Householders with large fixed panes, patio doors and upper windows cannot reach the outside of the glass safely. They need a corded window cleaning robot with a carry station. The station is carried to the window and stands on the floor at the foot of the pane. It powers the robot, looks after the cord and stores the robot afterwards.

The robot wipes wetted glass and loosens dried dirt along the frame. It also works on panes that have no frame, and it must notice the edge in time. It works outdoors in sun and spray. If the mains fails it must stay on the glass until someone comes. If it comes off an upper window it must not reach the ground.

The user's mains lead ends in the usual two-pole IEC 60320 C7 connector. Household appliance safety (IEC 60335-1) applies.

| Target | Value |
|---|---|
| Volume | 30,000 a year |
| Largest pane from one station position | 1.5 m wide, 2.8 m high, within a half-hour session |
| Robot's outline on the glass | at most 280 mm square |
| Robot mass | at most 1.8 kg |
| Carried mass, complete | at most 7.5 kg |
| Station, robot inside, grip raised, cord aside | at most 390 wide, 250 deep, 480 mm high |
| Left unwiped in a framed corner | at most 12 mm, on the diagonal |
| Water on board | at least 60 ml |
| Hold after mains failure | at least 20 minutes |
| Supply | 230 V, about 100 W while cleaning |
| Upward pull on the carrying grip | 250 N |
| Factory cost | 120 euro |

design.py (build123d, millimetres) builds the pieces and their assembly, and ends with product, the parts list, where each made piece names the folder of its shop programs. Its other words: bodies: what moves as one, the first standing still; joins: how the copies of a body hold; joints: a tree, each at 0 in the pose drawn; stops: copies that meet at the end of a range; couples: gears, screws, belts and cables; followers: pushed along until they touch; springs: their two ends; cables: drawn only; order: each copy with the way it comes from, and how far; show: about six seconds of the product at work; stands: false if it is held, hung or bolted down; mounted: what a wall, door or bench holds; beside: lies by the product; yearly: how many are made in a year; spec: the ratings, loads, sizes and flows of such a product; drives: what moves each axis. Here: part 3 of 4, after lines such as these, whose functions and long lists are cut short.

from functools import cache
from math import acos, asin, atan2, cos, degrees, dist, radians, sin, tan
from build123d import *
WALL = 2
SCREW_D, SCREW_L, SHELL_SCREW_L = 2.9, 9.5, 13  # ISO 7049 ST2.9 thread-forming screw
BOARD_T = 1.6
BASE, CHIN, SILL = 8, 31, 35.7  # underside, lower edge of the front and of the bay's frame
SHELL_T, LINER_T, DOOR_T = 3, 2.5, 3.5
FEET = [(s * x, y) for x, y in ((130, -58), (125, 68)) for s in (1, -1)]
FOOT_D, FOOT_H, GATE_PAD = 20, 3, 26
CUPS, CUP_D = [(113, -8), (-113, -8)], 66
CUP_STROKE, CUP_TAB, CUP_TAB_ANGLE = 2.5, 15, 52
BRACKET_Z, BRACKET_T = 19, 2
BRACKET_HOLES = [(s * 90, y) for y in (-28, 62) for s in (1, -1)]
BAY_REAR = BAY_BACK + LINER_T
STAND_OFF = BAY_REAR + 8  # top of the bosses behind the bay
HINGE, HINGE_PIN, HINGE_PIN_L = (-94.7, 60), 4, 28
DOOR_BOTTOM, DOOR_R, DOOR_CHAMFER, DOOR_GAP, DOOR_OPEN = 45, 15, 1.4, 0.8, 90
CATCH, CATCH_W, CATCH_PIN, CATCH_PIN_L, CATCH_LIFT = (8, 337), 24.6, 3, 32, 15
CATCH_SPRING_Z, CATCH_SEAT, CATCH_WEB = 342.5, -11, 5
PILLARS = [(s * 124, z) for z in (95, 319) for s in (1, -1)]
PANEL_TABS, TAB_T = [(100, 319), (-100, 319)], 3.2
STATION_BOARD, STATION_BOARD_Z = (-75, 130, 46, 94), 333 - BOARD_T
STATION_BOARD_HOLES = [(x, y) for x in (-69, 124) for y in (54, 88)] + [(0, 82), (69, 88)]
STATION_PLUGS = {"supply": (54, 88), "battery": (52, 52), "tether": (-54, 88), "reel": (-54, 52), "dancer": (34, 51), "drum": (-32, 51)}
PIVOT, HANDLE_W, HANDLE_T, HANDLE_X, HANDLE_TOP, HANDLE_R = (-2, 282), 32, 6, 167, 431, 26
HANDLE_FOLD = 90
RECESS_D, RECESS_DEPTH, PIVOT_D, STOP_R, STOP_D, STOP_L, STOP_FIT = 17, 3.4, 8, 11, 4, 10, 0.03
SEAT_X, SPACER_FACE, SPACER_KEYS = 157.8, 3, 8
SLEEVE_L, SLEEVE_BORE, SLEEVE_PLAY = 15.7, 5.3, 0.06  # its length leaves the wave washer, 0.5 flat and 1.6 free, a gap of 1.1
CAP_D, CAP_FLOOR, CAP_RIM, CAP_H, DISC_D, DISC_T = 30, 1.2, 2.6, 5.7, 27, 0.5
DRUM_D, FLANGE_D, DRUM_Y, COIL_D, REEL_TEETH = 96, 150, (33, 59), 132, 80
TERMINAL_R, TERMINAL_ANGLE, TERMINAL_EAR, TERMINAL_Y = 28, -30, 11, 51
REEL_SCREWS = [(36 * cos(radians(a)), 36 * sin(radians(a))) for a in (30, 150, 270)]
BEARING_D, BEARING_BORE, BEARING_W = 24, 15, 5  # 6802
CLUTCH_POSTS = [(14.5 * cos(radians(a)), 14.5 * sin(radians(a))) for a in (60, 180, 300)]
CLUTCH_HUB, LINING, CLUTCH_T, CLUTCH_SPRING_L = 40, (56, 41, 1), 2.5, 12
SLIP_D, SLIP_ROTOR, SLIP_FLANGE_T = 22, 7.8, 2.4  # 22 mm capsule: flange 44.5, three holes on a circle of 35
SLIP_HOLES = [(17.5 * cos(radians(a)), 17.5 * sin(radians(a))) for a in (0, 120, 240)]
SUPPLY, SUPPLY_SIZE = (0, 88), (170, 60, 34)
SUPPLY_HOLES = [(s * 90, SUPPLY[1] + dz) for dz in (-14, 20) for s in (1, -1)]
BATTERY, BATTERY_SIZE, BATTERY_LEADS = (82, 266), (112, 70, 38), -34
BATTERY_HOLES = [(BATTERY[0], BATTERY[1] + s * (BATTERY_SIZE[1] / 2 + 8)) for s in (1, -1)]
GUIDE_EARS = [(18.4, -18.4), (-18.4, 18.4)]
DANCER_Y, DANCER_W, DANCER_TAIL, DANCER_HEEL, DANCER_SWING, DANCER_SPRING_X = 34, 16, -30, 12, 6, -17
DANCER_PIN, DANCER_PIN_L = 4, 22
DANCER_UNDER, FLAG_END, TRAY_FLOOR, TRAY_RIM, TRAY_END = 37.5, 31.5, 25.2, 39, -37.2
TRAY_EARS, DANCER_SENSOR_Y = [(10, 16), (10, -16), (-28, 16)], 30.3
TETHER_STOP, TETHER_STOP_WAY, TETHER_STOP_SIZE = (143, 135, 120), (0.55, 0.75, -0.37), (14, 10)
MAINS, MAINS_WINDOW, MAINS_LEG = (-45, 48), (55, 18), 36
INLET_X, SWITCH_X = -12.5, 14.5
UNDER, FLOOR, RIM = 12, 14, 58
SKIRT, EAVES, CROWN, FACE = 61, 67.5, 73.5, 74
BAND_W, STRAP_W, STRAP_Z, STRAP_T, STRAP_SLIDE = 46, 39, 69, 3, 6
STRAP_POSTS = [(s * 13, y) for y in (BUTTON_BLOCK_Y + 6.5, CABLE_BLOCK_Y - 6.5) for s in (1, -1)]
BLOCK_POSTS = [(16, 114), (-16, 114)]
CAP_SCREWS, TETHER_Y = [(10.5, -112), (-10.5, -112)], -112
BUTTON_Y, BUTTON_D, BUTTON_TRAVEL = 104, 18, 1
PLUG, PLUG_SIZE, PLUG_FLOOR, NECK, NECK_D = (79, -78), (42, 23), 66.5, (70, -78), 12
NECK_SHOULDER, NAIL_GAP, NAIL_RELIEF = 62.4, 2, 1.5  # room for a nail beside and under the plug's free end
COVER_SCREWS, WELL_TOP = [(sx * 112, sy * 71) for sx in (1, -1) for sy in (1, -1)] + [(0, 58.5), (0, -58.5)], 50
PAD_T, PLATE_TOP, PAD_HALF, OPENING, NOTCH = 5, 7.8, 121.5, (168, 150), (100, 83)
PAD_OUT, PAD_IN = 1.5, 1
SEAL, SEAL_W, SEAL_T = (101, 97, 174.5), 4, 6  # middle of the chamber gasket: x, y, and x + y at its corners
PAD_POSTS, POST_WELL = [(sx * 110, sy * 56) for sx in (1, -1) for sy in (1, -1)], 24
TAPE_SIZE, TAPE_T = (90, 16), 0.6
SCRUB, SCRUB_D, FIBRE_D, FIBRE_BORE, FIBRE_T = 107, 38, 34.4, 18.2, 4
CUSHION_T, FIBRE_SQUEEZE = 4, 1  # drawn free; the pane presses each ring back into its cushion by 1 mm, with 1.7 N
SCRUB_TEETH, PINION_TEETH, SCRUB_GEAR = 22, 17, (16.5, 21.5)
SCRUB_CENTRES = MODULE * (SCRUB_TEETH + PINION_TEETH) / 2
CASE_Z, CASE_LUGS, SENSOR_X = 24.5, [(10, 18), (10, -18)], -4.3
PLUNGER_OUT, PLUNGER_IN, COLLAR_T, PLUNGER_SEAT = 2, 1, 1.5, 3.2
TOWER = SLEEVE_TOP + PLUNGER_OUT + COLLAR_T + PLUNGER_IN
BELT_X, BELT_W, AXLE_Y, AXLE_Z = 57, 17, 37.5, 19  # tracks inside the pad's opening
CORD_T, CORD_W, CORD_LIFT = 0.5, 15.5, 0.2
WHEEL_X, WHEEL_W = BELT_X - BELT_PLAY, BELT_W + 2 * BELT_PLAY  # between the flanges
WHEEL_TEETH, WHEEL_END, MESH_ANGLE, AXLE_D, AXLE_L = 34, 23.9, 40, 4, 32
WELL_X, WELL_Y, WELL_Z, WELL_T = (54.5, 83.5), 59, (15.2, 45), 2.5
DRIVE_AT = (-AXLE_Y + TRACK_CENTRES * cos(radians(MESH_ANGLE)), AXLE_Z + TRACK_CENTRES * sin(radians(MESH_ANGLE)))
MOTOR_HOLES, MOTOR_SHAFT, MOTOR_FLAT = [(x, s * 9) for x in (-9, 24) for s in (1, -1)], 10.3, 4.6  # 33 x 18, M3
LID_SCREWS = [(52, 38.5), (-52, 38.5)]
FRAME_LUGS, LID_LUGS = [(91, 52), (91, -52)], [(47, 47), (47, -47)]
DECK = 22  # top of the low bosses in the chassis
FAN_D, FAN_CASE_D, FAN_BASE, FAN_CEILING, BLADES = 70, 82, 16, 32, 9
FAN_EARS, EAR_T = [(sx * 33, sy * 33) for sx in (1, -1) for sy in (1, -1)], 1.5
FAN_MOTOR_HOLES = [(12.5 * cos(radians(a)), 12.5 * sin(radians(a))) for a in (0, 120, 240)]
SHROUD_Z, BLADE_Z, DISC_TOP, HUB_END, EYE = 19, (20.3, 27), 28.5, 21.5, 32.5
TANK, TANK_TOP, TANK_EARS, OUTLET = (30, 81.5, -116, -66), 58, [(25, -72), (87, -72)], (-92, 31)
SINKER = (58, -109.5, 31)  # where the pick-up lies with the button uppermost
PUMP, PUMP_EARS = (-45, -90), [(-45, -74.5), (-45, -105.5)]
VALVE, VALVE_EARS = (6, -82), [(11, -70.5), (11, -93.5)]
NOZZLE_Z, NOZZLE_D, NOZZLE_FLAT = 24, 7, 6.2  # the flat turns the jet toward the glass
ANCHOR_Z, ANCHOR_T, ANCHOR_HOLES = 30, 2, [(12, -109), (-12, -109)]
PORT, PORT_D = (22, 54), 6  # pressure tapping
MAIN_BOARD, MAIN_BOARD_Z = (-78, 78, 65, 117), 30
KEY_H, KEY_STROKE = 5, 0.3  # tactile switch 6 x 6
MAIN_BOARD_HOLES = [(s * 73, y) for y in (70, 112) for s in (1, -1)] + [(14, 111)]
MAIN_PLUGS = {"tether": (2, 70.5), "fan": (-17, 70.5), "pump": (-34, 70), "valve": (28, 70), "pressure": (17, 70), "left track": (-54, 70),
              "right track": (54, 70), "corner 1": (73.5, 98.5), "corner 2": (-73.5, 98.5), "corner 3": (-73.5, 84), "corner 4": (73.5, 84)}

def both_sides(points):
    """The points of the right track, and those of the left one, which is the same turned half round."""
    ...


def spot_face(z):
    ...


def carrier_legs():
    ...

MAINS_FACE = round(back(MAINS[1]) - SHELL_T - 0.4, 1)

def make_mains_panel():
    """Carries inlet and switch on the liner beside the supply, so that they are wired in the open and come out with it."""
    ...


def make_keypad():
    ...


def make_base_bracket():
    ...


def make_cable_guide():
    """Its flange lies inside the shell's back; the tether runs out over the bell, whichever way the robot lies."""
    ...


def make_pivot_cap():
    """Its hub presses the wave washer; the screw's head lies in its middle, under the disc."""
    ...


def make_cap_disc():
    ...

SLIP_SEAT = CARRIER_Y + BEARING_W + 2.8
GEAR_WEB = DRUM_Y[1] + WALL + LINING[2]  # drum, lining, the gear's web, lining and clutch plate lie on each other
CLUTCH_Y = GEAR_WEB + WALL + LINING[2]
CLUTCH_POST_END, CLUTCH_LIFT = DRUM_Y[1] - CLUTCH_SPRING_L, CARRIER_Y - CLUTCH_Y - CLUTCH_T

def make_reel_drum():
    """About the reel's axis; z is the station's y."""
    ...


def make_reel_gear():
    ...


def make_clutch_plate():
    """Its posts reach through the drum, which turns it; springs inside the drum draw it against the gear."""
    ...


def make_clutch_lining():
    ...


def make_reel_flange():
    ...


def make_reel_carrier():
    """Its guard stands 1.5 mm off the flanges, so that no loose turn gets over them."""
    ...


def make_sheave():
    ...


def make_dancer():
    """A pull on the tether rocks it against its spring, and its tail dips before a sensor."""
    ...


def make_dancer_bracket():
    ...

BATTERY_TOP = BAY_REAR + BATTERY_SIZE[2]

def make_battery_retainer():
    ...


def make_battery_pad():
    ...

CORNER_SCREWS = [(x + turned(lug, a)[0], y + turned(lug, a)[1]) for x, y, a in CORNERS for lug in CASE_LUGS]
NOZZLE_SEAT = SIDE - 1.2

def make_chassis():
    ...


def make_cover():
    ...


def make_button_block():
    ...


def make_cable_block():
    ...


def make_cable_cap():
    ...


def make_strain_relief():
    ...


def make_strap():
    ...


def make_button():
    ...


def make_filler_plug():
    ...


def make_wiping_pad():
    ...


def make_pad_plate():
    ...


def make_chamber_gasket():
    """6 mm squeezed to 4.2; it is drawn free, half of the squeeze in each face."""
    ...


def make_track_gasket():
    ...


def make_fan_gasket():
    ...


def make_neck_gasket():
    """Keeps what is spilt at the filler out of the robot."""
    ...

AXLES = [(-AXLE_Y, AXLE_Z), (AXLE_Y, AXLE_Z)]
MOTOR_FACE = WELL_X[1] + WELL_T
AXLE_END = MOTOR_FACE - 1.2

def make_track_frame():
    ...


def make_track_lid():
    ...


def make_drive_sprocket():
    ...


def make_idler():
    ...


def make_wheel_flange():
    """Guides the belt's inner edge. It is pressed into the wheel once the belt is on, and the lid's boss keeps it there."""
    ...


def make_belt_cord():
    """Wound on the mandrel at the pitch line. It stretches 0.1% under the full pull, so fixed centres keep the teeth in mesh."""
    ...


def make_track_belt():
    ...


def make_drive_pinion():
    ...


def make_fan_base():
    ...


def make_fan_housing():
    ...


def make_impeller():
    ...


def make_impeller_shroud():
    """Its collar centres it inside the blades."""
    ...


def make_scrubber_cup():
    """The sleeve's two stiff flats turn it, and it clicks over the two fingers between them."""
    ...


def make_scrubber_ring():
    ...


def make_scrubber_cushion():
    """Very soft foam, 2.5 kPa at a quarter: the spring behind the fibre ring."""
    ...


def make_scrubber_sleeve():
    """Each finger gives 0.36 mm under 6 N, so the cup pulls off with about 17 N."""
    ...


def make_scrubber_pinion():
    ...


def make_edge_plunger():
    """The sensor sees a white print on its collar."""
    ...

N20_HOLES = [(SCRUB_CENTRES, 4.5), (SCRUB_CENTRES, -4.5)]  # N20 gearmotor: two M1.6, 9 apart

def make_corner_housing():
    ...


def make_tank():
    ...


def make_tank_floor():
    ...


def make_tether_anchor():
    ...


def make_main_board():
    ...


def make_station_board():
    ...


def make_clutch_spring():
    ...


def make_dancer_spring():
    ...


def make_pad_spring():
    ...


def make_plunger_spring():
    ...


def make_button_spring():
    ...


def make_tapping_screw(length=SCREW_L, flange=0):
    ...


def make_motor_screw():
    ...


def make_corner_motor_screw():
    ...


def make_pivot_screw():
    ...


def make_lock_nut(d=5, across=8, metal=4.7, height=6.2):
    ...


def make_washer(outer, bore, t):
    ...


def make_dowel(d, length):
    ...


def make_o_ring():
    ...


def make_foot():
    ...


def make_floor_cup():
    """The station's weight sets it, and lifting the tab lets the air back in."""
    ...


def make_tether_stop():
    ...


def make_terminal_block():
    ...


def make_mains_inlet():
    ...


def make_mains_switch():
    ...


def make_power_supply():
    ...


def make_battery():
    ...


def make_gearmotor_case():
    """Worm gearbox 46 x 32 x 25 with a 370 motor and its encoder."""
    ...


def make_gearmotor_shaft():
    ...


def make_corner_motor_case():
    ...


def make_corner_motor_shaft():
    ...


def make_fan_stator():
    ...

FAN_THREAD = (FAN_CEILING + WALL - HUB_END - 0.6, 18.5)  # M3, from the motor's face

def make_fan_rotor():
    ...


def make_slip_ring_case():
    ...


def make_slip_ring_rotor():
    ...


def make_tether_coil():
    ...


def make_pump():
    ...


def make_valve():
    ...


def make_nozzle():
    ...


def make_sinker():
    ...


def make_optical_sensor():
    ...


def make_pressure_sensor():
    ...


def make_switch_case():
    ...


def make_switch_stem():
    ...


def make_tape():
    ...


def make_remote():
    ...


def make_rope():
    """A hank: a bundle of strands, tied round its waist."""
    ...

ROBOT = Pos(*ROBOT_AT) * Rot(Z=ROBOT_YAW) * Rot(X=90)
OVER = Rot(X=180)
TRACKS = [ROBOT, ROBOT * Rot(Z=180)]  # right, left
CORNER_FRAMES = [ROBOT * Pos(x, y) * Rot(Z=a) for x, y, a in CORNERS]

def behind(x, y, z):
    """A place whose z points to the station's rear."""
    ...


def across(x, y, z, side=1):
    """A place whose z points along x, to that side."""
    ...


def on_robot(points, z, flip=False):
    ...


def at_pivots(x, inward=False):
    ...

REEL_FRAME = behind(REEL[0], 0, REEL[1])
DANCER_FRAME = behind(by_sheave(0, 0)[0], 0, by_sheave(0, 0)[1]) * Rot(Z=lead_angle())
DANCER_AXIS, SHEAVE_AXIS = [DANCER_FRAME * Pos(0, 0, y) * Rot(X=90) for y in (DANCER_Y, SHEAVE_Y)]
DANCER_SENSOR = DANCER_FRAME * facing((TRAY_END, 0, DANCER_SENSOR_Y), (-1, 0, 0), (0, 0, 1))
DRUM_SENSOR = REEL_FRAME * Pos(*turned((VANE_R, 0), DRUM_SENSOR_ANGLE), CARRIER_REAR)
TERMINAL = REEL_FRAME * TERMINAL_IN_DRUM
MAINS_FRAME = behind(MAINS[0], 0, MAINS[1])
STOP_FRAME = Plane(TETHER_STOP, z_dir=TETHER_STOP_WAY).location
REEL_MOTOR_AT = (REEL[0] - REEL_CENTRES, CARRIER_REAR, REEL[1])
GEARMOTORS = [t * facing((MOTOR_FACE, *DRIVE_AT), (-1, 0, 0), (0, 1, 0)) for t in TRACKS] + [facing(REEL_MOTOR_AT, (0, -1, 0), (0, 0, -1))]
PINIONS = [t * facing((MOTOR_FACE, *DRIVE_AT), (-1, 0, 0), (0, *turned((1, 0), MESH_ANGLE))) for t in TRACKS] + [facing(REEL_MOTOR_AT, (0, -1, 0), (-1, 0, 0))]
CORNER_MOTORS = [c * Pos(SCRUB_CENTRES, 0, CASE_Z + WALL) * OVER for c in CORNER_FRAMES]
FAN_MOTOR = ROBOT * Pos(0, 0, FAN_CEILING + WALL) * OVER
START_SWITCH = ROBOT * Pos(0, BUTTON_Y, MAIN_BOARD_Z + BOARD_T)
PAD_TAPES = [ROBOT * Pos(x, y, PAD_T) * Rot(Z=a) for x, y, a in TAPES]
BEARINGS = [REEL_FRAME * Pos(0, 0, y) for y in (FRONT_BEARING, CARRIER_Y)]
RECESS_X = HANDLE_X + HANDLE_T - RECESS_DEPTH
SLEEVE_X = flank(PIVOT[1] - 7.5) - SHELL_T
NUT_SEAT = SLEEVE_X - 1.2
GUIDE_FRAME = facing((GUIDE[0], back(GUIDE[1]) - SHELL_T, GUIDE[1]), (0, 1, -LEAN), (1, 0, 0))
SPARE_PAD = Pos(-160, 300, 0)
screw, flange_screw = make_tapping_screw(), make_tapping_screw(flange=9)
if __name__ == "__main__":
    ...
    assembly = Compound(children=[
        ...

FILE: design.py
        *[place * make_washer(16, 8.4, 0.5) for place in at_pivots(RECESS_X + 0.1)],  # Wave washer
        *[place * make_pivot_screw() for place in at_pivots(SLEEVE_X + SLEEVE_L + CAP_FLOOR)],  # Pivot screw
        *[place * make_washer(15, 5.3, 1.2) for place in at_pivots(NUT_SEAT)],  # Pivot washer
        *[place * make_lock_nut() for place in at_pivots(NUT_SEAT, inward=True)],  # Pivot nut
        *[Pos(0, 0, STOP_R) * place * make_dowel(STOP_D, STOP_L) for place in at_pivots(HANDLE_X - SPACER_FACE)],  # Stop pin
        *[place * make_pivot_cap() for place in at_pivots(SLEEVE_X + SLEEVE_L)],  # Pivot cap
        *[place * make_cap_disc() for place in at_pivots(SLEEVE_X + SLEEVE_L + CAP_H - DISC_T)],  # Cap disc
        *[Pos(x, y, FOOT_H) * make_foot() for x, y in FEET],  # Foot
        Pos(0, 0, BRACKET_Z) * make_base_bracket(),  # Base bracket-1
        *[Pos(x, y, BRACKET_Z + BRACKET_T) * screw for x, y in BRACKET_HOLES],  # Bracket screw
        *[Pos(x, y, 0) * Rot(Z=CUP_TAB_ANGLE if x > 0 else 180 - CUP_TAB_ANGLE) * make_floor_cup() for x, y in CUPS],  # Floor cup
        *[Pos(x, y, BRACKET_Z + BRACKET_T) * make_lock_nut() for x, y in CUPS],  # Cup nut
        GUIDE_FRAME * make_cable_guide(),  # Cable guide-1
        *[GUIDE_FRAME * Pos(u, v, SHELL_T) * screw for u, v in GUIDE_EARS],  # Guide screw
        STOP_FRAME * make_tether_stop(),  # Tether stop-1
        MAINS_FRAME * make_mains_panel(),  # Mains panel-1
        *[MAINS_FRAME * Pos(s * MAINS_LEG, 0, STAND_OFF + WALL) * screw for s in (1, -1)],  # Mains panel screw
        MAINS_FRAME * Pos(INLET_X, 0, MAINS_FACE) * make_mains_inlet(),  # Mains inlet-1
        MAINS_FRAME * Pos(SWITCH_X, 0, MAINS_FACE) * make_mains_switch(),  # Mains switch-1
        *[behind(x, spot_face(z), z) * make_tapping_screw(SHELL_SCREW_L) for x, z in PILLARS],  # Shell screw
        *[behind(x, STAND_OFF + TAB_T - 0.3, z) * screw for x, z in PANEL_TABS],  # Panel screw
        Location() * make_keypad(),  # Keypad-1
        Pos(0, 0, STATION_BOARD_Z) * make_station_board(),  # Station board-1
        *[Pos(x, y, STATION_BOARD_Z) * OVER * screw for x, y in STATION_BOARD_HOLES],  # Station board screw
        behind(SUPPLY[0], STAND_OFF, SUPPLY[1]) * make_power_supply(),  # Power supply-1
        *[behind(x, STAND_OFF + WALL, z) * screw for x, z in SUPPLY_HOLES],  # Supply screw
        behind(BATTERY[0], BAY_REAR, BATTERY[1]) * make_battery(),  # Battery-1
        behind(BATTERY[0], BATTERY_TOP - 1, BATTERY[1]) * make_battery_pad(),  # Battery pad-1
        behind(BATTERY[0], 0, BATTERY[1]) * make_battery_retainer(),  # Battery retainer-1
        *[behind(x, STAND_OFF + WALL, z) * screw for x, z in BATTERY_HOLES],  # Retainer screw
        REEL_FRAME * make_reel_drum(),  # Reel drum-1
        REEL_FRAME * make_reel_gear(),  # Reel gear-1
        *[REEL_FRAME * Pos(0, 0, y - LINING[2]) * make_clutch_lining() for y in (GEAR_WEB, CLUTCH_Y)],  # Clutch lining
        REEL_FRAME * make_clutch_plate(),  # Clutch plate-1
        *[REEL_FRAME * Pos(x, y, CLUTCH_POST_END) * make_clutch_spring() for x, y in CLUTCH_POSTS],  # Clutch spring
        *[REEL_FRAME * Pos(x, y, CLUTCH_POST_END) * OVER * flange_screw for x, y in CLUTCH_POSTS],  # Clutch screw
        REEL_FRAME * make_reel_flange(),  # Reel flange-1
        *[REEL_FRAME * Pos(x, y, DRUM_Y[0] - WALL) * OVER * screw for x, y in REEL_SCREWS],  # Reel screw
        REEL_FRAME * make_tether_coil(),  # Tether coil-1
        *[place * make_washer(17.9, BEARING_BORE, BEARING_W) for place in BEARINGS],  # Reel bearing inner
        *[place * make_washer(BEARING_D, 18, BEARING_W) for place in BEARINGS],  # Reel bearing outer
        REEL_FRAME * make_reel_carrier(),  # Reel carrier-1
        *[REEL_FRAME * Pos(x, y, STAND_OFF + WALL) * screw for x, y in carrier_legs()],  # Carrier screw
        REEL_FRAME * Pos(0, 0, SLIP_SEAT) * make_slip_ring_case(),  # Slip ring case-1
        REEL_FRAME * Pos(0, 0, SLIP_SEAT) * make_slip_ring_rotor(),  # Slip ring rotor-1
        *[REEL_FRAME * Pos(x, y, SLIP_SEAT + SLIP_FLANGE_T) * flange_screw for x, y in SLIP_HOLES],  # Slip ring screw
        TERMINAL * make_terminal_block(),  # Terminal block-1
        TERMINAL * Pos(TERMINAL_EAR, 0, WALL) * screw,  # Terminal screw-1
        DRUM_SENSOR * make_optical_sensor(),  # Drum sensor-1
        DANCER_FRAME * make_dancer_bracket(),  # Dancer bracket-1
        *[DANCER_FRAME * Pos(x, y, TRAY_RIM) * screw for x, y in TRAY_EARS],  # Dancer screw
        DANCER_FRAME * make_dancer(),  # Dancer-1
        DANCER_AXIS * Pos(0, 0, -DANCER_PIN_L / 2) * make_dowel(DANCER_PIN, DANCER_PIN_L),  # Dancer pin-1
        DANCER_FRAME * Pos(DANCER_SPRING_X, 0, TRAY_FLOOR) * make_dancer_spring(),  # Dancer spring-1
        DANCER_SENSOR * make_optical_sensor(),  # Dancer sensor-1
        SHEAVE_AXIS * make_sheave(),  # Sheave-1
        SHEAVE_AXIS * Pos(0, 0, -DANCER_W / 2) * make_dowel(DANCER_PIN, DANCER_W),  # Sheave pin-1
        ROBOT * make_chassis(),  # Chassis-1
        ROBOT * make_cover(),  # Cover-1
        *[place * screw for place in on_robot(COVER_SCREWS, WELL_TOP - WALL, flip=True)],  # Cover screw
        ROBOT * Pos(0, 0, STRAP_Z) * make_strap(),  # Strap-1
        ROBOT * make_button_block(),  # Button block-1
        ROBOT * make_cable_block(),  # Cable block-1
        *[place * screw for place in on_robot(STRAP_POSTS + BLOCK_POSTS, SKIRT - WALL, flip=True)],  # Block screw
        ROBOT * make_cable_cap(),  # Cable cap-1
        *[place * screw for place in on_robot(CAP_SCREWS, SKIRT + WALL)],  # Cap screw
        ROBOT * Pos(0, TETHER_Y) * make_strain_relief(),  # Strain relief-1
        ROBOT * Pos(0, BUTTON_Y) * make_button(),  # Button-1
        ROBOT * Pos(0, BUTTON_Y, SKIRT) * make_button_spring(),  # Button spring-1
        ROBOT * make_filler_plug(),  # Filler plug-1
        ROBOT * make_pad_plate(),  # Pad plate-1
        ROBOT * make_wiping_pad(),  # Wiping pad-1
        *[place * Pos(0, 0, TAPE_T) * make_tape() for place in PAD_TAPES],  # Hook tape
        *[place * make_tape() for place in PAD_TAPES],  # Loop tape
        ROBOT * Pos(0, 0, (PLATE_TOP + UNDER - SEAL_T) / 2) * make_chamber_gasket(),  # Chamber gasket-1
        *[place * make_pad_spring() for place in on_robot(PAD_POSTS, PLATE_TOP)],  # Pad spring
        *[place * flange_screw for place in on_robot(PAD_POSTS, POST_WELL + WALL + PAD_OUT)],  # Pad screw
        *[t * make_track_frame() for t in TRACKS],  # Track frame
        *[t * make_track_lid() for t in TRACKS],  # Track lid
        *[t * across(WELL_X[0] - WELL_T, y, z, side=-1) * screw for t in TRACKS for y, z in LID_SCREWS],  # Lid screw
        *[t * Pos(sum(WELL_X) / 2, 0, FLOOR) * make_track_gasket() for t in TRACKS],  # Track gasket
        *[place * screw for place in on_robot(both_sides(FRAME_LUGS + LID_LUGS), DECK + WALL)],  # Track screw
        *[t * across(AXLE_END - AXLE_L, y, z) * make_dowel(AXLE_D, AXLE_L) for t in TRACKS for y, z in AXLES],  # Axle
        *[t * across(WHEEL_X, *AXLES[0]) * make_drive_sprocket() for t in TRACKS],  # Drive sprocket
        *[t * across(WHEEL_X, *AXLES[1]) * make_idler() for t in TRACKS],  # Idler
        *[t * across(WHEEL_X, y, z) * make_wheel_flange() for t in TRACKS for y, z in AXLES],  # Wheel flange
        *[t * across(BELT_X, 0, AXLE_Z) * make_belt_cord() for t in TRACKS],  # Belt cord
        *[t * across(BELT_X, 0, AXLE_Z) * make_track_belt() for t in TRACKS],  # Track belt
        *[place * make_gearmotor_case() for place in GEARMOTORS],  # Gearmotor case
        *[place * make_gearmotor_shaft() for place in PINIONS],  # Gearmotor shaft
        *[place * make_drive_pinion() for place in PINIONS],  # Drive pinion
        *[place * Pos(0, 0, 1.05) * make_o_ring() for place in GEARMOTORS[:2]],  # Shaft seal
        *[place * Pos(u, v, WELL_T) * make_motor_screw() for place in GEARMOTORS for u, v in MOTOR_HOLES],  # Motor screw
        ROBOT * Pos(0, 0, FLOOR) * make_fan_gasket(),  # Fan gasket-1
        ROBOT * make_fan_base(),  # Fan base-1
        ROBOT * make_fan_housing(),  # Fan housing-1
        *[place * screw for place in on_robot(FAN_EARS, DECK + 2 * EAR_T)],  # Fan screw
        FAN_MOTOR * make_fan_stator(),  # Fan motor stator-1
        FAN_MOTOR * make_fan_rotor(),  # Fan motor rotor-1
        *[place * make_motor_screw() for place in on_robot(FAN_MOTOR_HOLES, FAN_CEILING, flip=True)],  # Fan motor screw
        ROBOT * make_impeller(),  # Impeller-1
        ROBOT * make_impeller_shroud(),  # Impeller shroud-1
        ROBOT * Pos(0, 0, HUB_END) * OVER * make_washer(7, 3.2, 0.5),  # Impeller washer-1
        ROBOT * Pos(0, 0, HUB_END - 0.5) * OVER * make_lock_nut(3, 5.5, 2.4, 4),  # Impeller nut-1
        *[c * make_scrubber_sleeve() for c in CORNER_FRAMES],  # Scrubber sleeve
        *[c * make_scrubber_cup() for c in CORNER_FRAMES],  # Scrubber cup
        *[c * Pos(0, 0, -FIBRE_SQUEEZE) * make_scrubber_ring() for c in CORNER_FRAMES],  # Scrubber ring
        *[c * Pos(0, 0, FIBRE_T - FIBRE_SQUEEZE) * make_scrubber_cushion() for c in CORNER_FRAMES],  # Scrubber cushion
        *[c * make_edge_plunger() for c in CORNER_FRAMES],  # Edge plunger
        *[c * Pos(0, 0, PLUNGER_SEAT) * make_plunger_spring() for c in CORNER_FRAMES],  # Plunger spring
        *[c * make_corner_housing() for c in CORNER_FRAMES],  # Corner housing
        *[place * screw for place in on_robot(CORNER_SCREWS, CASE_Z + WALL)],  # Corner screw
        *[place * Rot(Z=90) * make_corner_motor_case() for place in CORNER_MOTORS],  # Corner motor case
        *[place * make_corner_motor_shaft() for place in CORNER_MOTORS],  # Corner motor shaft
        *[c * Pos(x, y, CASE_Z) * OVER * make_corner_motor_screw() for c in CORNER_FRAMES for x, y in N20_HOLES],  # Corner motor screw
        *[c * Pos(SCRUB_CENTRES, 0) * make_scrubber_pinion() for c in CORNER_FRAMES],  # Scrubber pinion
        *[c * Pos(SENSOR_X, 0, TOWER + 5.5) * make_optical_sensor() for c in CORNER_FRAMES],  # Edge sensor
        ROBOT * make_tank(),  # Tank-1
        ROBOT * make_tank_floor(),  # Tank floor-1
        ROBOT * across(*SINKER) * make_sinker(),  # Pick-up weight-1

        ROBOT * Pos(*NECK, NECK_SHOULDER) * make_neck_gasket(),  # Neck gasket-1
        *[place * screw for place in on_robot(TANK_EARS, DECK + WALL)],  # Tank screw
        ROBOT * Pos(*PUMP, DECK) * make_pump(),  # Pump-1
        *[place * screw for place in on_robot(PUMP_EARS, DECK + WALL)],  # Pump screw
        ROBOT * Pos(*VALVE, DECK) * make_valve(),  # Spray valve-1
        *[place * screw for place in on_robot(VALVE_EARS, DECK + WALL)],  # Valve screw
        *[t * behind(0, NOZZLE_SEAT, NOZZLE_Z) * make_nozzle() for t in TRACKS],  # Nozzle
        ROBOT * Pos(*PORT, FLOOR + 5) * make_pressure_sensor(),  # Pressure sensor-1
        ROBOT * Pos(0, 0, ANCHOR_Z) * make_tether_anchor(),  # Tether anchor-1
        *[place * screw for place in on_robot(ANCHOR_HOLES, ANCHOR_Z + ANCHOR_T)],  # Anchor screw
        ROBOT * Pos(0, 0, MAIN_BOARD_Z) * make_main_board(),  # Main board-1
        START_SWITCH * make_switch_case(),  # Start switch case-1
        START_SWITCH * make_switch_stem(),  # Start switch stem-1
        *[place * screw for place in on_robot(MAIN_BOARD_HOLES, MAIN_BOARD_Z + BOARD_T)],  # Main board screw
        Pos(386, 188, 0) * Rot(Z=10) * make_remote(),  # Remote-1
        SPARE_PAD * make_wiping_pad(),  # Spare pad-1
        SPARE_PAD * Pos(0, -34, 25) * make_rope(),  # Safety rope-1
        SPARE_PAD * Pos(0, 34, 25) * make_rope(),  # Robot rope-1
    ])


# ---------------------------------------------------------------- product
def point(place, *p):
    return [round(v, 3) for v in (place * Pos(*p)).position]


def way(place, *v):
    return [round(b - a, 4) for a, b in zip(place.position, (place * Pos(*v)).position)]


def copies(name, *numbers):
    """copies("Foot", 4) is all four; copies("Foot", 2, 3) the second to the third."""
    first, last = numbers if len(numbers) == 2 else (1, numbers[0])
    return [f"{name}-{k}" for k in range(first, last + 1)]


def made(name, material, finish, **more):
    return {name: {"folder": name.lower().replace(" ", "_"), "material": material, "finish": finish, **more}}


def unit(name, material, finish, grams, **more):
    return {"bought": name, "material": material, "finish": finish, "grams": grams, **more}


def tapped(d, pitch, points, depth):
    return [{"male": False, "d": d, "pitch": pitch, "from": [x, y, 0], "to": [x, y, -depth]} for x, y in points]


def put(names, direction, travel):
    return {"put": [names] if isinstance(names, str) else names, "from": list(direction), "travel": travel}


def first(name):
    return {"put": [name]}


def hinge(name, moves, place, on="frame", **more):
    return {"name": name, "type": "hinge", "on": on, "moves": moves, "at": point(place, 0, 0, 0), "axis": way(place, 0, 0, 1), **more}


def plunge(name, moves, place, out, inward, **more):
    return {"name": name, "type": "slide", "on": "frame", "moves": moves, "at": point(place, 0, 0, 0), "axis": way(place, 0, 0, 1), "range": [-out, inward], **more}


def lead(d, colour, place, *points, body="frame"):
    """A cable or hose through these points of a frame; at each it runs more nearly along the shorter of its two spans."""
    spots = [Vector(point(place, *p)) for p in points]
    spans = [(b - a) / (b - a).length ** 2 for a, b in zip(spots, spots[1:])]
    ways = [(a + b).normalized() for a, b in zip(spans[:1] + spans, spans + spans[-1:])]
    return {"d": d, "finish": colour, "through": [[body, [round(v, 2) for v in s], [round(v, 3) for v in w]] for s, w in zip(spots, ways)]}


def cores(d, colours, place, pitch, *points, body="frame"):
    """Single cores that run side by side."""
    middle = (len(colours) - 1) / 2
    return [lead(d, f"{colour} plastic", place * Pos(Vector(pitch) * (k - middle)), *points, body=body) for k, colour in enumerate(colours)]


def main_plug(name, height=6, x=0, y=0):
    """The last two points of a lead that comes down into a plug of the main board."""
    px, py = MAIN_PLUGS[name]
    return [(px + x, py + y, MAIN_BOARD_Z + BOARD_T + z) for z in (height + 2, height - 3)]


def station_plug(name, height=11):
    return [(*STATION_PLUGS[name], STATION_BOARD_Z - z) for z in (height + 4, height - 3)]


BLACK, GREY, CREAM = "#2b2b2d plastic", "#808184 plastic", "#e8e4d8 plastic"
ACETAL, STAINLESS = "acetal (POM)", "stainless steel 304"
UP, DOWN, FORE, AFT, RIGHT, LEFT = (0, 0, 1), (0, 0, -1), (0, -1, 0), (0, 1, 0), (1, 0, 0), (-1, 0, 0)
OUTER, GLASS = way(ROBOT, 0, 0, 1), way(ROBOT, 0, 0, -1)
SIDES = {1: "right", 2: "left"}
WORM_MOTOR = "worm gear motor 370, 24 V 0.5 A, 75:1, 100 rpm, 0.27 N m, with Hall encoder and suppression capacitors"
MICRO_MOTOR = "N20 gear motor 24 V 0.05 A, 100:1, 260 rpm, 0.04 N m, with suppression capacitor"
BRUSHLESS = "brushless motor 36 x 22, 24 V 60 W, 22000 rpm down to 16 V, on two 624 ball bearings, with driver and Hall speed pulse"
SLIP_RING = "flanged capsule slip ring 22 mm, 3 ways of 10 A"
OPTICAL = "reflective optical sensor 3.3 V, wired"
TACTILE = "tactile switch 6 x 6 x 5, 1.6 N, surface mount"
HOOK_AND_LOOP = "low-profile hook and loop tape 16 x 90, moulded hook on knit loop, 1.2 thick when mated"

pieces = {
    **made("Station shell", "ABS V0", BLACK), **made("Bay liner", "ABS V0", BLACK), **made("Top panel", "ABS V0", BLACK),
    **made("Door", "ABS", BLACK), **made("Catch", ACETAL, "#6c6d70 plastic"), **made("Catch spring", STAINLESS, "stainless steel"),
    **made("Handle", "aluminium 6063-T6", "aluminium"), **made("Handle spacer", "PA6-GF30", BLACK),
    **made("Pivot sleeve", "brass C360", "brass"), **made("Pivot cap", "zinc", "chrome"), **made("Cap disc", "aluminium 5052-H32", "aluminium"),
    **made("Base bracket", "galvanised steel DX51D", "zinc steel"), **made("Cable guide", ACETAL, BLACK),
    **made("Keypad", "silicone", "dark grey rubber"), **made("Station board", "FR4", "green"),
    **made("Battery pad", "foam", "dark grey foam"), **made("Battery retainer", "ABS V0", GREY),
    **made("Cradle", "ABS", BLACK), **made("Mains panel", "ABS V0", BLACK),
    **made("Sheave", ACETAL, CREAM), **made("Dancer", "PA6-GF30", CREAM), **made("Dancer bracket", "PC-ABS", GREY), **made("Dancer spring", STAINLESS, "stainless steel"),
    **made("Reel drum", "PA6-GF30", CREAM), **made("Reel flange", ACETAL, CREAM), **made("Reel carrier", "PA6-GF30", GREY),
    **made("Reel gear", ACETAL, CREAM), **made("Clutch plate", "PA6-GF30", GREY), **made("Clutch lining", "cork", "#a9805a cork"),
    **made("Clutch spring", STAINLESS, "stainless steel"), **made("Neck gasket", "foam", "dark grey foam"),
    **made("Chassis", "PC-ABS", BLACK), **made("Cover", "ASA", "#333336 plastic"), **made("Strap", "leather", "#e09a50 leather"),
    **made("Button block", "PC-ABS", GREY), **made("Cable block", "PC-ABS", GREY), **made("Cable cap", "PC-ABS", GREY),
    **made("Strain relief", "TPU", BLACK), **made("Button", "PC", "#a4b0b2 plastic"), **made("Button spring", STAINLESS, "stainless steel"),
    **made("Filler plug", "silicone", "#2f8794 rubber"), **made("Pad plate", "ABS", BLACK), **made("Pad spring", STAINLESS, "stainless steel"),
    **made("Wiping pad", "felt", "#14cfdc felt"),
    **made("Spare pad", "felt", "#14cfdc felt", folder="wiping_pad"),  # without its loop tapes
    **made("Chamber gasket", "foam", "dark grey foam"), **made("Track gasket", "foam", "dark grey foam"), **made("Fan gasket", "foam", "dark grey foam"),
    **made("Track frame", "PC-ABS", GREY), **made("Track lid", "PC-ABS", GREY), **made("Drive sprocket", ACETAL, CREAM), **made("Idler", ACETAL, CREAM),
    **made("Wheel flange", ACETAL, CREAM), **made("Track belt", "rubber EPDM", "black rubber"), **made("Drive pinion", "sintered steel", "steel"),
    **made("Fan base", "PA6-GF30", GREY), **made("Fan housing", "PA6-GF30", GREY), **made("Impeller", "PA6-GF30", CREAM), **made("Impeller shroud", "PA6-GF30", CREAM),
    **made("Scrubber sleeve", ACETAL, BLACK), **made("Scrubber cup", "ABS", BLACK), **made("Scrubber ring", "felt", "#3fb4bf felt"),
    **made("Scrubber cushion", "foam", "dark grey foam"), **made("Edge plunger", "PA6", "#3a3a3c plastic"), **made("Plunger spring", STAINLESS, "stainless steel"),
    **made("Corner housing", "PC-ABS", GREY), **made("Scrubber pinion", "PA6", CREAM),
    **made("Tank", "ABS", "#dfe8ea plastic"), **made("Tank floor", "ABS", "#dfe8ea plastic"),
    **made("Tether anchor", STAINLESS, "stainless steel"), **made("Main board", "FR4", "green"),
    **{f"{use} screw": {"bought": f"TAPPING {SCREW_D}x{SCREW_L}"} for use in (
        "Bracket", "Guide", "Panel", "Station board", "Supply", "Retainer", "Reel", "Carrier", "Cover", "Block", "Cap", "Lid", "Track", "Fan",
        "Corner", "Tank", "Pump", "Valve", "Anchor", "Main board", "Mains panel", "Terminal", "Dancer")},
    "Shell screw": {"bought": f"TAPPING {SCREW_D}x{SHELL_SCREW_L}"},
    **{f"{use} screw": unit("flange-head thread-forming screw 2.9 x 9.5", "steel", "zinc steel", 1,
                            threads=[{"male": True, "d": SCREW_D, "pitch": -1.3, "from": [0, 0, 0], "to": [0, 0, -SCREW_L]}]) for use in ("Pad", "Clutch", "Slip ring")},
    "Impeller nut": {"bought": "ISO10511 M3"}, "Impeller washer": {"bought": "ISO7089 M3"},
    # the screws into the motors are bought with a nylon locking patch
    "Motor screw": {"bought": "ISO7045 M3x8"}, "Fan motor screw": {"bought": "ISO7045 M3x8"}, "Corner motor screw": {"bought": "ISO4762 M1.6x4"},
    "Pivot screw": {"bought": "ISO7380 M5x25"}, "Pivot nut": {"bought": "ISO7040 M5"}, "Cup nut": {"bought": "ISO7040 M5"},
    "Pivot washer": unit("large washer ISO 7093 for M5", "steel", "zinc steel", 1.5), "Wave washer": {"bought": "DIN137 M8"},
    # a knurl 0.25 over the size at one end bites into the plastic; the pins are drawn plain
    "Hinge pin": unit(f"knurled hinge pin {HINGE_PIN} x {HINGE_PIN_L}", STAINLESS, "stainless steel", 2.8),
    "Catch pin": unit(f"knurled hinge pin {CATCH_PIN} x {CATCH_PIN_L}", STAINLESS, "stainless steel", 1.8),
    "Dancer pin": unit(f"knurled hinge pin {DANCER_PIN} x {DANCER_PIN_L}", STAINLESS, "stainless steel", 2.2),
    "Sheave pin": unit(f"knurled hinge pin {DANCER_PIN} x {DANCER_W}", STAINLESS, "stainless steel", 1.6),
    "Stop pin": {"bought": f"ISO2338 {STOP_D}x{STOP_L}"}, "Axle": {"bought": f"ISO2338 {AXLE_D}x{AXLE_L}", "material": STAINLESS},
    "Reel bearing inner": {"bought": "BEARING 6802"}, "Reel bearing outer": {"bought": "BEARING 6802"},
    "Shaft seal": {"bought": "ORING 6x1.5"}, "Foot": {"bought": f"FOOT {FOOT_D}x{FOOT_H}"},
    "Floor cup": unit(f"suction foot {CUP_D} mm, {BASE + CUP_STROKE} high free and {BASE} set, with M5 stud and release tab", "rubber", "black rubber", 28,
                      threads=[{"male": True, "d": 5, "pitch": 0.8, "from": [0, 0, BASE], "to": [0, 0, 29]}]),
    "Mains inlet": unit("snap-in mains inlet IEC 60320 C8, 250 V 2.5 A", "PA6", BLACK, 5),
    "Mains switch": unit("snap-in rocker switch 250 V 6 A", "PA6", BLACK, 4),
    "Power supply": unit("closed class II power supply 100-240 V to 24 V 6.5 A 156 W, with fuse", "PC", "#1c1c1c plastic", 520),
    "Battery": unit("lithium-ion battery pack 5S2P 18650, 18 V 4.5 Ah, with protection board and thermistor", "PVC", "#2a62b8 plastic", 520),
    "Tether coil": unit("tether cable 5.5 mm, 2 x 1 + 0.25 mm2 with aramid core, the part on the reel", "TPU", "black rubber", 235),
    "Tether stop": unit("clamp-on cable stop for 5.5 mm cable", "TPU", "black rubber", 1.5),
    "Terminal block": unit("push-in terminal block, 3 poles through, 10 A", "PA6", "#d8d8d0 plastic", 5),
    "Belt cord": unit(f"aramid tension cord {CORD_T} mm, dipped, wound {CORD_W} wide", "fabric", "#cbbf9f fabric", 2),
    "Slip ring case": unit(SLIP_RING, "PC", BLACK, 16), "Slip ring rotor": unit(SLIP_RING, "PC", "brass", 4),
    "Gearmotor case": unit(WORM_MOTOR, "steel", "zinc steel", 145, threads=tapped(3, 0.5, MOTOR_HOLES, 8)),
    "Gearmotor shaft": unit(WORM_MOTOR, "steel", "steel", 6.5),
    "Corner motor case": unit(MICRO_MOTOR, "steel", "zinc steel", 9, threads=tapped(1.6, 0.35, [(4.5, 0), (-4.5, 0)], 3)),
    "Corner motor shaft": unit(MICRO_MOTOR, "steel", "steel", 1),
    "Fan motor stator": unit(BRUSHLESS, "steel", "zinc steel", 85, threads=tapped(3, 0.5, FAN_MOTOR_HOLES, 8)),
    "Fan motor rotor": unit(BRUSHLESS, "steel", "steel", 25,
                            threads=[{"male": True, "d": 3, "pitch": 0.5, "from": [0, 0, FAN_THREAD[0]], "to": [0, 0, FAN_THREAD[1]]}]),
    "Pump": unit("diaphragm pump 24 V 0.1 A with check valves, suppressed", "PP", CREAM, 38),
    "Spray valve": unit("three-way solenoid valve for water, 24 V 0.06 A, with barbs for 2 x 4 hose", "PP", CREAM, 14),
    "Nozzle": unit("snap-in fan spray nozzle, its jet turned 20 degrees toward its flat, with barb for 2 x 4 hose", ACETAL, BLACK, 0.5),
    "Pick-up weight": unit("tank pick-up weight with strainer and barb for 2 x 4 hose", STAINLESS, "stainless steel", 4),
    **{f"{use} sensor": unit(OPTICAL, "PC", BLACK, 1) for use in ("Edge", "Drum", "Dancer")},
    "Pressure sensor": unit("gauge pressure sensor 10 kPa, 3.3 V, analogue, wired", "PPS-GF40", BLACK, 2),
    "Start switch case": unit(TACTILE, "PA6", BLACK, 0.2), "Start switch stem": unit(TACTILE, "PA6", BLACK, 0.05),
    "Hook tape": unit(HOOK_AND_LOOP, "fabric", "black fabric", 0.5), "Loop tape": unit(HOOK_AND_LOOP, "fabric", "black fabric", 0.5),
    "Remote": unit("2.4 GHz remote control with its cell", "ABS", "#161616 plastic", 55),
    "Safety rope": unit("braided polyester rope 5 mm, 4 m, 150 kg", "fabric", "#26262a fabric", 70),
    # hitched round the robot's strap; the other rope holds the station
    "Robot rope": unit("braided polyester rope 5 mm, 4 m, 150 kg, with sewn loop and a strip beside it that tears open by 0.8 m at 100 to 130 N",
                       "fabric", "#d9622b fabric", 100),
}

bodies = {
    "frame": ["Station shell-1"], "door": ["Door-1", "Catch pin-1"], "catch": ["Catch-1"],
    "handle": ["Handle-1", *copies("Stop pin", 2)],
    "reel": ["Reel drum-1", "Reel flange-1", *copies("Reel screw", 3), "Tether coil-1", *copies("Reel bearing inner", 2), "Slip ring rotor-1", "Clutch lining-1",
             "Terminal block-1", "Terminal screw-1"],
    "dancer": ["Dancer-1", "Sheave pin-1"], "sheave": ["Sheave-1"],
    "reel gear": ["Reel gear-1"], "clutch plate": ["Clutch plate-1", "Clutch lining-2", *copies("Clutch screw", 3)],
    "reel pinion": ["Gearmotor shaft-3", "Drive pinion-3"],
    "impeller": ["Fan motor rotor-1", "Impeller-1", "Impeller shroud-1", "Impeller washer-1", "Impeller nut-1"],
    "button": ["Button-1"], "switch stem": ["Start switch stem-1"], "plug": ["Filler plug-1"],
    "pad": ["Pad plate-1", "Wiping pad-1", *copies("Hook tape", 4), *copies("Loop tape", 4), *copies("Pad screw", 4)],
}
joints = [
    # leant on, the open door bends down onto the floor before its hinge is overloaded
    hinge("door", "door", across(0, *HINGE), range=[0, DOOR_OPEN], after={"catch": CATCH_LIFT}, holds_by=["Catch-1", "Top panel-1"]),
    hinge("catch", "catch", across(0, *CATCH), on="door", range=[0, CATCH_LIFT]),
    hinge("handle", "handle", across(0, *PIVOT, side=-1), range=[0, HANDLE_FOLD], holds_by=["Wave washer-1", "Handle-1"]),
    hinge("reel", "reel gear", REEL_FRAME * Pos(0, 0, DRUM_Y[1])),
    hinge("clutch", "reel", REEL_FRAME * Pos(0, 0, GEAR_WEB), on="reel gear", holds_by=["Clutch lining-2", "Reel gear-1"]),
    {**plunge("clutch plate", "clutch plate", REEL_FRAME * Pos(0, 0, CLUTCH_Y), 0, CLUTCH_LIFT), "on": "reel"},  # it floats on its posts
    hinge("reel motor", "reel pinion", behind(*REEL_MOTOR_AT)),
    hinge("dancer", "dancer", DANCER_AXIS, range=[0, DANCER_SWING]),
    hinge("sheave", "sheave", SHEAVE_AXIS, on="dancer"),
    hinge("fan", "impeller", FAN_MOTOR),  # the blades trail, and the drag tightens the nut
    plunge("button", "button", ROBOT * Pos(0, BUTTON_Y, SKIRT), BUTTON_TRAVEL, 0),
    plunge("start switch", "switch stem", START_SWITCH, KEY_STROKE, 0),
    plunge("filler", "plug", ROBOT * Pos(*NECK, PLUG_FLOOR), 0, 12, comes_out=True, holds_by=["Filler plug-1", "Tank-1"]),
    plunge("pad", "pad", ROBOT * Pos(0, 0, PAD_T), PAD_OUT, PAD_IN, holds_by="load"),
]
stops = [
    {"joint": "door", "at": 0, "between": ["Door-1", "Top panel-1"]}, {"joint": "door", "at": DOOR_OPEN, "between": ["Door-1", "Bay liner-1"]},
    {"joint": "catch", "at": 0, "between": ["Catch-1", "Door-1"]}, {"joint": "catch", "at": CATCH_LIFT, "between": ["Catch-1", "Door-1"]},
    {"joint": "handle", "at": 0, "between": ["Stop pin-1", "Handle spacer-1"]}, {"joint": "handle", "at": HANDLE_FOLD, "between": ["Stop pin-1", "Handle spacer-1"]},
    {"joint": "clutch plate", "at": 0, "between": ["Clutch lining-2", "Reel gear-1"]},
    {"joint": "clutch plate", "at": CLUTCH_LIFT, "between": ["Clutch plate-1", "Reel carrier-1"]},
    *[{"joint": "dancer", "at": angle, "between": ["Dancer-1", "Dancer bracket-1"]} for angle in (0, DANCER_SWING)],
    {"joint": "filler", "at": 0, "between": ["Filler plug-1", "Cover-1"]},
    {"joint": "button", "at": 0, "between": ["Button-1", "Button block-1"]}, {"joint": "button", "at": -BUTTON_TRAVEL, "between": ["Button-1", "Start switch stem-1"]},
    {"joint": "pad", "at": -PAD_OUT, "between": ["Pad screw-1", "Chassis-1"]}, {"joint": "pad", "at": PAD_IN, "between": ["Pad plate-1", "Chassis-1"]},
]
couples = [{"follows": "reel motor", "drive": "reel", "ratio": -REEL_TEETH / PINION_TEETH, "between": ["Drive pinion-3", "Reel gear-1"]}]
drives = [
    {"joint": "reel", "by": ["Gearmotor case-3", "Gearmotor shaft-3"], "rated": 1.1, "peak": 2.3, "speed": 125},
    {"joint": "fan", "by": ["Fan motor stator-1", "Fan motor rotor-1"], "rated": 0.021, "peak": 0.04, "speed": 132000},
]
springs = [
    {"copy": "Catch spring-1", "from": ["door", [0, CATCH_SEAT, CATCH_SPRING_Z]], "to": ["catch", [0, CATCH_WEB, CATCH_SPRING_Z]]},
    {"copy": "Dancer spring-1", "from": ["frame", point(DANCER_FRAME, DANCER_SPRING_X, 0, TRAY_FLOOR)],
     "to": ["dancer", point(DANCER_FRAME, DANCER_SPRING_X, 0, DANCER_UNDER)]},
    {"copy": "Button spring-1", "from": ["frame", point(ROBOT, 0, BUTTON_Y, SKIRT)], "to": ["button", point(ROBOT, 0, BUTTON_Y, FACE - WALL)]},
    *[{"copy": f"Clutch spring-{k}", "from": ["clutch plate", point(REEL_FRAME, x, y, CLUTCH_POST_END)], "to": ["reel", point(REEL_FRAME, x, y, DRUM_Y[1])]}
      for k, (x, y) in enumerate(CLUTCH_POSTS, 1)],
    *[{"copy": f"Pad spring-{k}", "from": ["pad", point(ROBOT, x, y, PLATE_TOP)], "to": ["frame", point(ROBOT, x, y, POST_WELL)]} for k, (x, y) in enumerate(PAD_POSTS, 1)],
]
joins = [
    *[[f"Foot-{k}", "Station shell-1", "glue"] for k in (1, 2, 3, 4)], *[[f"Cap disc-{k}", f"Pivot cap-{k}", "glue"] for k in (1, 2)],  # self-adhesive
    ["Mains inlet-1", "Mains panel-1", "snap"], ["Mains switch-1", "Mains panel-1", "snap"], *[[name, "Chassis-1", "snap"] for name in copies("Nozzle", 2)],
    ["Catch pin-1", "Door-1", "press"], ["Keypad-1", "Top panel-1", "press"], ["Battery pad-1", "Battery retainer-1", "glue"],
    ["Dancer pin-1", "Dancer bracket-1", "press"], ["Sheave pin-1", "Dancer-1", "press"], *[[name, "Bay liner-1", "glue"] for name in copies("Cradle", 2)],
    ["Dancer sensor-1", "Dancer bracket-1", "glue"], ["Drum sensor-1", "Reel carrier-1", "glue"], ["Clutch lining-1", "Reel drum-1", "glue"],
    *[[f"{a}-{k}", b, "press"] for k in (1, 2) for a, b in (("Hinge pin", "Bay liner-1"), ("Stop pin", "Handle-1"))],
    # bearings, axles and the scrubbers' pinions also lie between shoulders, and the slip ring's rotor is turned by its leads too: none depends on its fit
    ["Reel bearing outer-1", "Bay liner-1", "press"], ["Reel bearing outer-2", "Reel carrier-1", "press"],
    ["Reel bearing inner-1", "Reel flange-1", "press"], ["Reel bearing inner-2", "Reel drum-1", "press"],
    ["Slip ring rotor-1", "Reel drum-1", "press"],
    *[[f"Drive pinion-{k}", f"Gearmotor shaft-{k}", "glue"] for k in (1, 2, 3)], ["Clutch lining-2", "Clutch plate-1", "glue"],
    ["Impeller-1", "Fan motor rotor-1", "press"], ["Impeller shroud-1", "Impeller-1", "weld"], ["Tank-1", "Tank floor-1", "weld"],  # ultrasonic, drawn as welded
    ["Start switch case-1", "Main board-1", "solder"], ["Neck gasket-1", "Tank-1", "glue"],
    ["Pressure sensor-1", "Chassis-1", "glue"],  # neutral-curing (alkoxy) silicone sealant
    *[[name, "Chassis-1", "glue"] for name in ("Chamber gasket-1", "Fan gasket-1", *copies("Track gasket", 2))],  # self-adhesive foam
    *[[f"Hook tape-{k}", "Pad plate-1", "glue"] for k in (1, 2, 3, 4)], *[[f"Loop tape-{k}", "Wiping pad-1", "sew"] for k in (1, 2, 3, 4)],
]
robot_steps = [first("Chassis-1"), put(copies("Track gasket", 2), OUTER, 50)]

for k, track in enumerate(TRACKS, 1):
    side, inboard, outboard = SIDES[k], way(track, -1, 0, 0), way(track, 1, 0, 0)
    bodies.update({f"{side} sprocket": [f"Drive sprocket-{k}", f"Wheel flange-{2 * k - 1}"], f"{side} idler": [f"Idler-{k}", f"Wheel flange-{2 * k}"],
                   f"{side} pinion": [f"Gearmotor shaft-{k}", f"Drive pinion-{k}"]})
    joints += [hinge(f"{side} track", f"{side} sprocket", track * across(BELT_X + 9, *AXLES[0], side=1 if k == 2 else -1)),
               hinge(f"{side} idler", f"{side} idler", track * across(BELT_X + 9, *AXLES[1], side=1 if k == 2 else -1)),
               hinge(f"{side} motor", f"{side} pinion", track * across(MOTOR_FACE, *DRIVE_AT, side=1 if k == 2 else -1))]
    couples += [{"follows": f"{side} motor", "drive": f"{side} track", "ratio": -WHEEL_TEETH / PINION_TEETH, "between": [f"Drive pinion-{k}", f"Drive sprocket-{k}"]},
                {"follows": f"{side} idler", "drive": f"{side} track", "between": [f"Idler-{k}", f"Drive sprocket-{k}"], "belt": f"Track belt-{k}"}]
    drives += [{"joint": f"{side} track", "by": [f"Gearmotor case-{k}", f"Gearmotor shaft-{k}"], "rated": 0.5, "peak": 1.1, "speed": 300}]
    joins += [[axle, f"Track frame-{k}", "press"] for axle in copies("Axle", 2 * k - 1, 2 * k)]
    joins += [[f"Wheel flange-{2 * k - 1}", f"Drive sprocket-{k}", "press"], [f"Wheel flange-{2 * k}", f"Idler-{k}", "press"],
              [f"Track belt-{k}", f"Belt cord-{k}", "overmould"]]
    robot_steps += [
        {"group": f"{side} track", "steps": [
            first(f"Track frame-{k}"), put(f"Shaft seal-{k}", outboard, 10), put([f"Gearmotor case-{k}", f"Gearmotor shaft-{k}"], outboard, 30),
            put(copies("Motor screw", 4 * k - 3, 4 * k), inboard, 45), put(f"Drive pinion-{k}", inboard, 35), put(copies("Axle", 2 * k - 1, 2 * k), inboard, 40),
            put([f"Drive sprocket-{k}", f"Idler-{k}"], inboard, 35),
            {"group": f"{side} belt", "steps": [first(f"Belt cord-{k}"), {"put": [f"Track belt-{k}"], "in_place": "poured"}]}, put(f"@{side} belt", inboard, 30),
            put(copies("Wheel flange", 2 * k - 1, 2 * k), inboard, 10), put(f"Track lid-{k}", inboard, 15), put(copies("Lid screw", 2 * k - 1, 2 * k), inboard, 20)]},
        put(f"@{side} track", OUTER, 65)]

robot_steps += [put(copies("Track screw", 8), OUTER, 50), put(copies("Scrubber sleeve", 4), OUTER, 60), put(copies("Edge plunger", 4), OUTER, 65),
                put(copies("Plunger spring", 4), OUTER, 60)]
for k, corner in enumerate(CORNER_FRAMES, 1):
    bodies.update({f"scrubber {k}": [f"Scrubber sleeve-{k}", f"Scrubber cup-{k}", f"Scrubber cushion-{k}", f"Scrubber ring-{k}"],
                   f"scrubber pinion {k}": [f"Corner motor shaft-{k}", f"Scrubber pinion-{k}"], f"plunger {k}": [f"Edge plunger-{k}"]})
    joints += [hinge(f"scrubber {k}", f"scrubber {k}", corner * Pos(0, 0, FLOOR)),
               hinge(f"scrubber motor {k}", f"scrubber pinion {k}", corner * Pos(SCRUB_CENTRES, 0, CASE_Z)),
               {**plunge(f"plunger {k}", f"plunger {k}", corner * Pos(0, 0, FLOOR), PLUNGER_OUT, PLUNGER_IN, holds_by="load"), "on": f"scrubber {k}"}]
    stops += [{"joint": f"plunger {k}", "at": -PLUNGER_OUT, "between": [f"Edge plunger-{k}", f"Scrubber sleeve-{k}"]},
              {"joint": f"plunger {k}", "at": PLUNGER_IN, "between": [f"Edge plunger-{k}", f"Corner housing-{k}"]}]
    couples += [{"follows": f"scrubber motor {k}", "drive": f"scrubber {k}", "ratio": -SCRUB_TEETH / PINION_TEETH, "between": [f"Scrubber pinion-{k}", f"Scrubber sleeve-{k}"]}]
    drives += [{"joint": f"scrubber {k}", "by": [f"Corner motor case-{k}", f"Corner motor shaft-{k}"], "rated": 0.04, "peak": 0.1, "speed": 1200}]
    springs += [{"copy": f"Plunger spring-{k}", "from": [f"plunger {k}", point(corner, 0, 0, PLUNGER_SEAT)], "to": ["frame", point(corner, 0, 0, TOWER)]}]
    joins += [[f"Scrubber cup-{k}", f"Scrubber sleeve-{k}", "snap"], [f"Scrubber cushion-{k}", f"Scrubber cup-{k}", "glue"],
              [f"Scrubber ring-{k}", f"Scrubber cushion-{k}", "glue"],
              [f"Scrubber pinion-{k}", f"Corner motor shaft-{k}", "press"], [f"Edge sensor-{k}", f"Corner housing-{k}", "glue"]]
    robot_steps += [
        {"group": f"corner {k}", "steps": [
            first(f"Corner housing-{k}"), put([f"Corner motor case-{k}", f"Corner motor shaft-{k}"], OUTER, 25),
            put(copies("Corner motor screw", 2 * k - 1, 2 * k), GLASS, 20), put(f"Scrubber pinion-{k}", GLASS, 12), put(f"Edge sensor-{k}", OUTER, 22)]},
        put(f"@corner {k}", OUTER, 50)]

robot_steps += [
    put(copies("Corner screw", 8), OUTER, 45), put(copies("Scrubber cup", 4), GLASS, 15), put(copies("Scrubber cushion", 4), GLASS, 12),
    put(copies("Scrubber ring", 4), GLASS, 12),
    put("Fan gasket-1", OUTER, 50), put("Fan base-1", OUTER, 50),
    {"group": "impeller", "steps": [first("Impeller-1"), put("Impeller shroud-1", GLASS, 6)]},
    {"group": "fan", "steps": [first("Fan housing-1"), put(["Fan motor stator-1", "Fan motor rotor-1"], OUTER, 22), put(copies("Fan motor screw", 3), GLASS, 22),
                               put("@impeller", GLASS, 16), put("Impeller washer-1", GLASS, 8), put("Impeller nut-1", GLASS, 8)]},
    put("@fan", OUTER, 45), put(copies("Fan screw", 4), OUTER, 50),
    put("Nozzle-1", way(ROBOT, 0, 1, 0), 15), put("Nozzle-2", way(ROBOT, 0, -1, 0), 15), put("Pressure sensor-1", OUTER, 50),
    {"group": "tank", "steps": [first("Tank-1"), put("Pick-up weight-1", GLASS, 15), put("Tank floor-1", GLASS, 6), put("Neck gasket-1", OUTER, 8)]},
    put("@tank", OUTER, 40), put(copies("Tank screw", 2), OUTER, 55),
    put("Pump-1", OUTER, 45), put(copies("Pump screw", 2), OUTER, 55), put("Spray valve-1", OUTER, 45), put(copies("Valve screw", 2), OUTER, 55),
    put("Tether anchor-1", OUTER, 40), put(copies("Anchor screw", 2), OUTER, 48),
    {"group": "board", "steps": [first("Main board-1"), put(["Start switch case-1", "Start switch stem-1"], OUTER, 15)]},
    put("@board", OUTER, 40), put(copies("Main board screw", 5), OUTER, 48),
    put("Chamber gasket-1", GLASS, 15), put(copies("Pad spring", 4), GLASS, 28),
    {"group": "pad plate", "steps": [first("Pad plate-1"), put(copies("Hook tape", 4), GLASS, 5)]}, put("@pad plate", GLASS, 32), put(copies("Pad screw", 4), OUTER, 52),
    {"group": "cover", "steps": [first("Cover-1"), put(["Button spring-1", "Strap-1"], OUTER, 15), put("Button-1", OUTER, 40),
                                 put(["Button block-1", "Cable block-1"], OUTER, 16), put(copies("Block screw", 6), GLASS, 22),
                                 put("Strain relief-1", OUTER, 20), put("Cable cap-1", OUTER, 20), put(copies("Cap screw", 2), OUTER, 26)]},
    put("@cover", OUTER, 35), put(copies("Cover screw", 6), GLASS, 60), put("Filler plug-1", OUTER, 20),
    {"group": "pad", "steps": [first("Wiping pad-1"), put(copies("Loop tape", 4), OUTER, 5)]}, put("@pad", GLASS, 10),
]


def both(name, travel, inward=False):
    return [put(f"{name}-1", LEFT if inward else RIGHT, travel), put(f"{name}-2", RIGHT if inward else LEFT, travel)]


station_steps = [
    first("Station shell-1"), put(copies("Foot", 4), DOWN, 6),
    {"put": ["Base bracket-1"], "path": [[0, -28, 0], [0, 0, 340]]}, put(copies("Bracket screw", 4), UP, 350),
    put(copies("Floor cup", 2), DOWN, 32), put(copies("Cup nut", 2), UP, 340),
    put("Cable guide-1", way(GUIDE_FRAME, 0, 0, -1), 240), put(copies("Guide screw", 2), way(GUIDE_FRAME, 0, 0, 1), 35),
    *both("Handle spacer", 8), put("Handle-1", UP, 95), *both("Stop pin", 12), *both("Pivot sleeve", 20), *both("Wave washer", 6), *both("Pivot cap", 6),
    *both("Pivot screw", 30), *both("Pivot washer", 15, inward=True), *both("Pivot nut", 15, inward=True), *both("Cap disc", 5),
    # The reel is built on its carrier. The slip ring's leads pass through the drum's bore and meet the tether's cores in the terminal block
    # while the drum is still open; the tether comes with its robot end finished, and its bare end is threaded through guide and sheave.
    {"group": "reel", "steps": [
        first("Reel carrier-1"), put(["Reel bearing outer-2", "Reel bearing inner-2"], FORE, 50), put(["Slip ring case-1", "Slip ring rotor-1"], AFT, 12),
        put(copies("Slip ring screw", 3), AFT, 25), put("Drum sensor-1", AFT, 12),
        put(["Gearmotor case-3", "Gearmotor shaft-3"], AFT, 36), put(copies("Motor screw", 9, 12), FORE, 50), put("Drive pinion-3", FORE, 42),
        {"group": "drum", "steps": [
            first("Reel drum-1"), put("Clutch lining-1", AFT, 16), put("Reel gear-1", AFT, 16),
            {"group": "clutch plate", "steps": [first("Clutch plate-1"), put("Clutch lining-2", FORE, 20)]}, put("@clutch plate", AFT, 32),
            put(copies("Clutch spring", 3), FORE, 28), put(copies("Clutch screw", 3), FORE, 28), put("Terminal block-1", FORE, 22), put("Terminal screw-1", FORE, 28)]},
        put("@drum", FORE, 50), {"put": ["Tether coil-1"], "in_place": "wound"}, put("Reel flange-1", FORE, 10), put(copies("Reel screw", 3), FORE, 18)]},
    {"group": "dancer", "steps": [
        first("Dancer bracket-1"), put("Dancer sensor-1", way(DANCER_SENSOR, 0, 0, 1), 8), put("Dancer spring-1", AFT, 16),
        {"group": "sheave", "steps": [first("Dancer-1"), put("Sheave-1", AFT, 32), put("Sheave pin-1", way(SHEAVE_AXIS, 0, 0, 1), 18)]},
        put("@sheave", AFT, 12), put("Dancer pin-1", way(DANCER_AXIS, 0, 0, 1), 32)]},
    {"group": "mains", "steps": [first("Mains panel-1"), put(["Mains inlet-1", "Mains switch-1"], AFT, 22)]},
    {"group": "top", "steps": [first("Top panel-1"), put("Keypad-1", DOWN, 45), put("Station board-1", DOWN, 25), put(copies("Station board screw", len(STATION_BOARD_HOLES)), DOWN, 32)]},
    {"group": "door", "steps": [first("Door-1"), put("Catch spring-1", AFT, 60), put("Catch-1", AFT, 55), put("Catch pin-1", RIGHT, 165)]},
    {"group": "bay", "steps": [
        first("Bay liner-1"), put(copies("Cradle", 2), UP, 290), put("Power supply-1", AFT, 80), put(copies("Supply screw", 4), AFT, 80),
        put("@mains", AFT, 75), put(copies("Mains panel screw", 2), AFT, 80), put("Battery-1", AFT, 80),
        {"group": "retainer", "steps": [first("Battery retainer-1"), put("Battery pad-1", FORE, 36)]}, put("@retainer", AFT, 75), put(copies("Retainer screw", 2), AFT, 80),
        put(["Reel bearing outer-1", "Reel bearing inner-1"], AFT, 80), put("@reel", AFT, 80), put(copies("Carrier screw", 4), AFT, 80),
        put("@dancer", AFT, 80), put(copies("Dancer screw", 3), AFT, 75),
        put("@top", UP, 45), put(copies("Panel screw", 2), AFT, 85),
        {"put": ["@door"], "path": [[0, 0, 4.5], [0, -160, 0]]}, *both("Hinge pin", 32, inward=True)]},
    put("@bay", FORE, 215), put(copies("Shell screw", 4), AFT, 14), put("Tether stop-1", TETHER_STOP_WAY, 15),
]
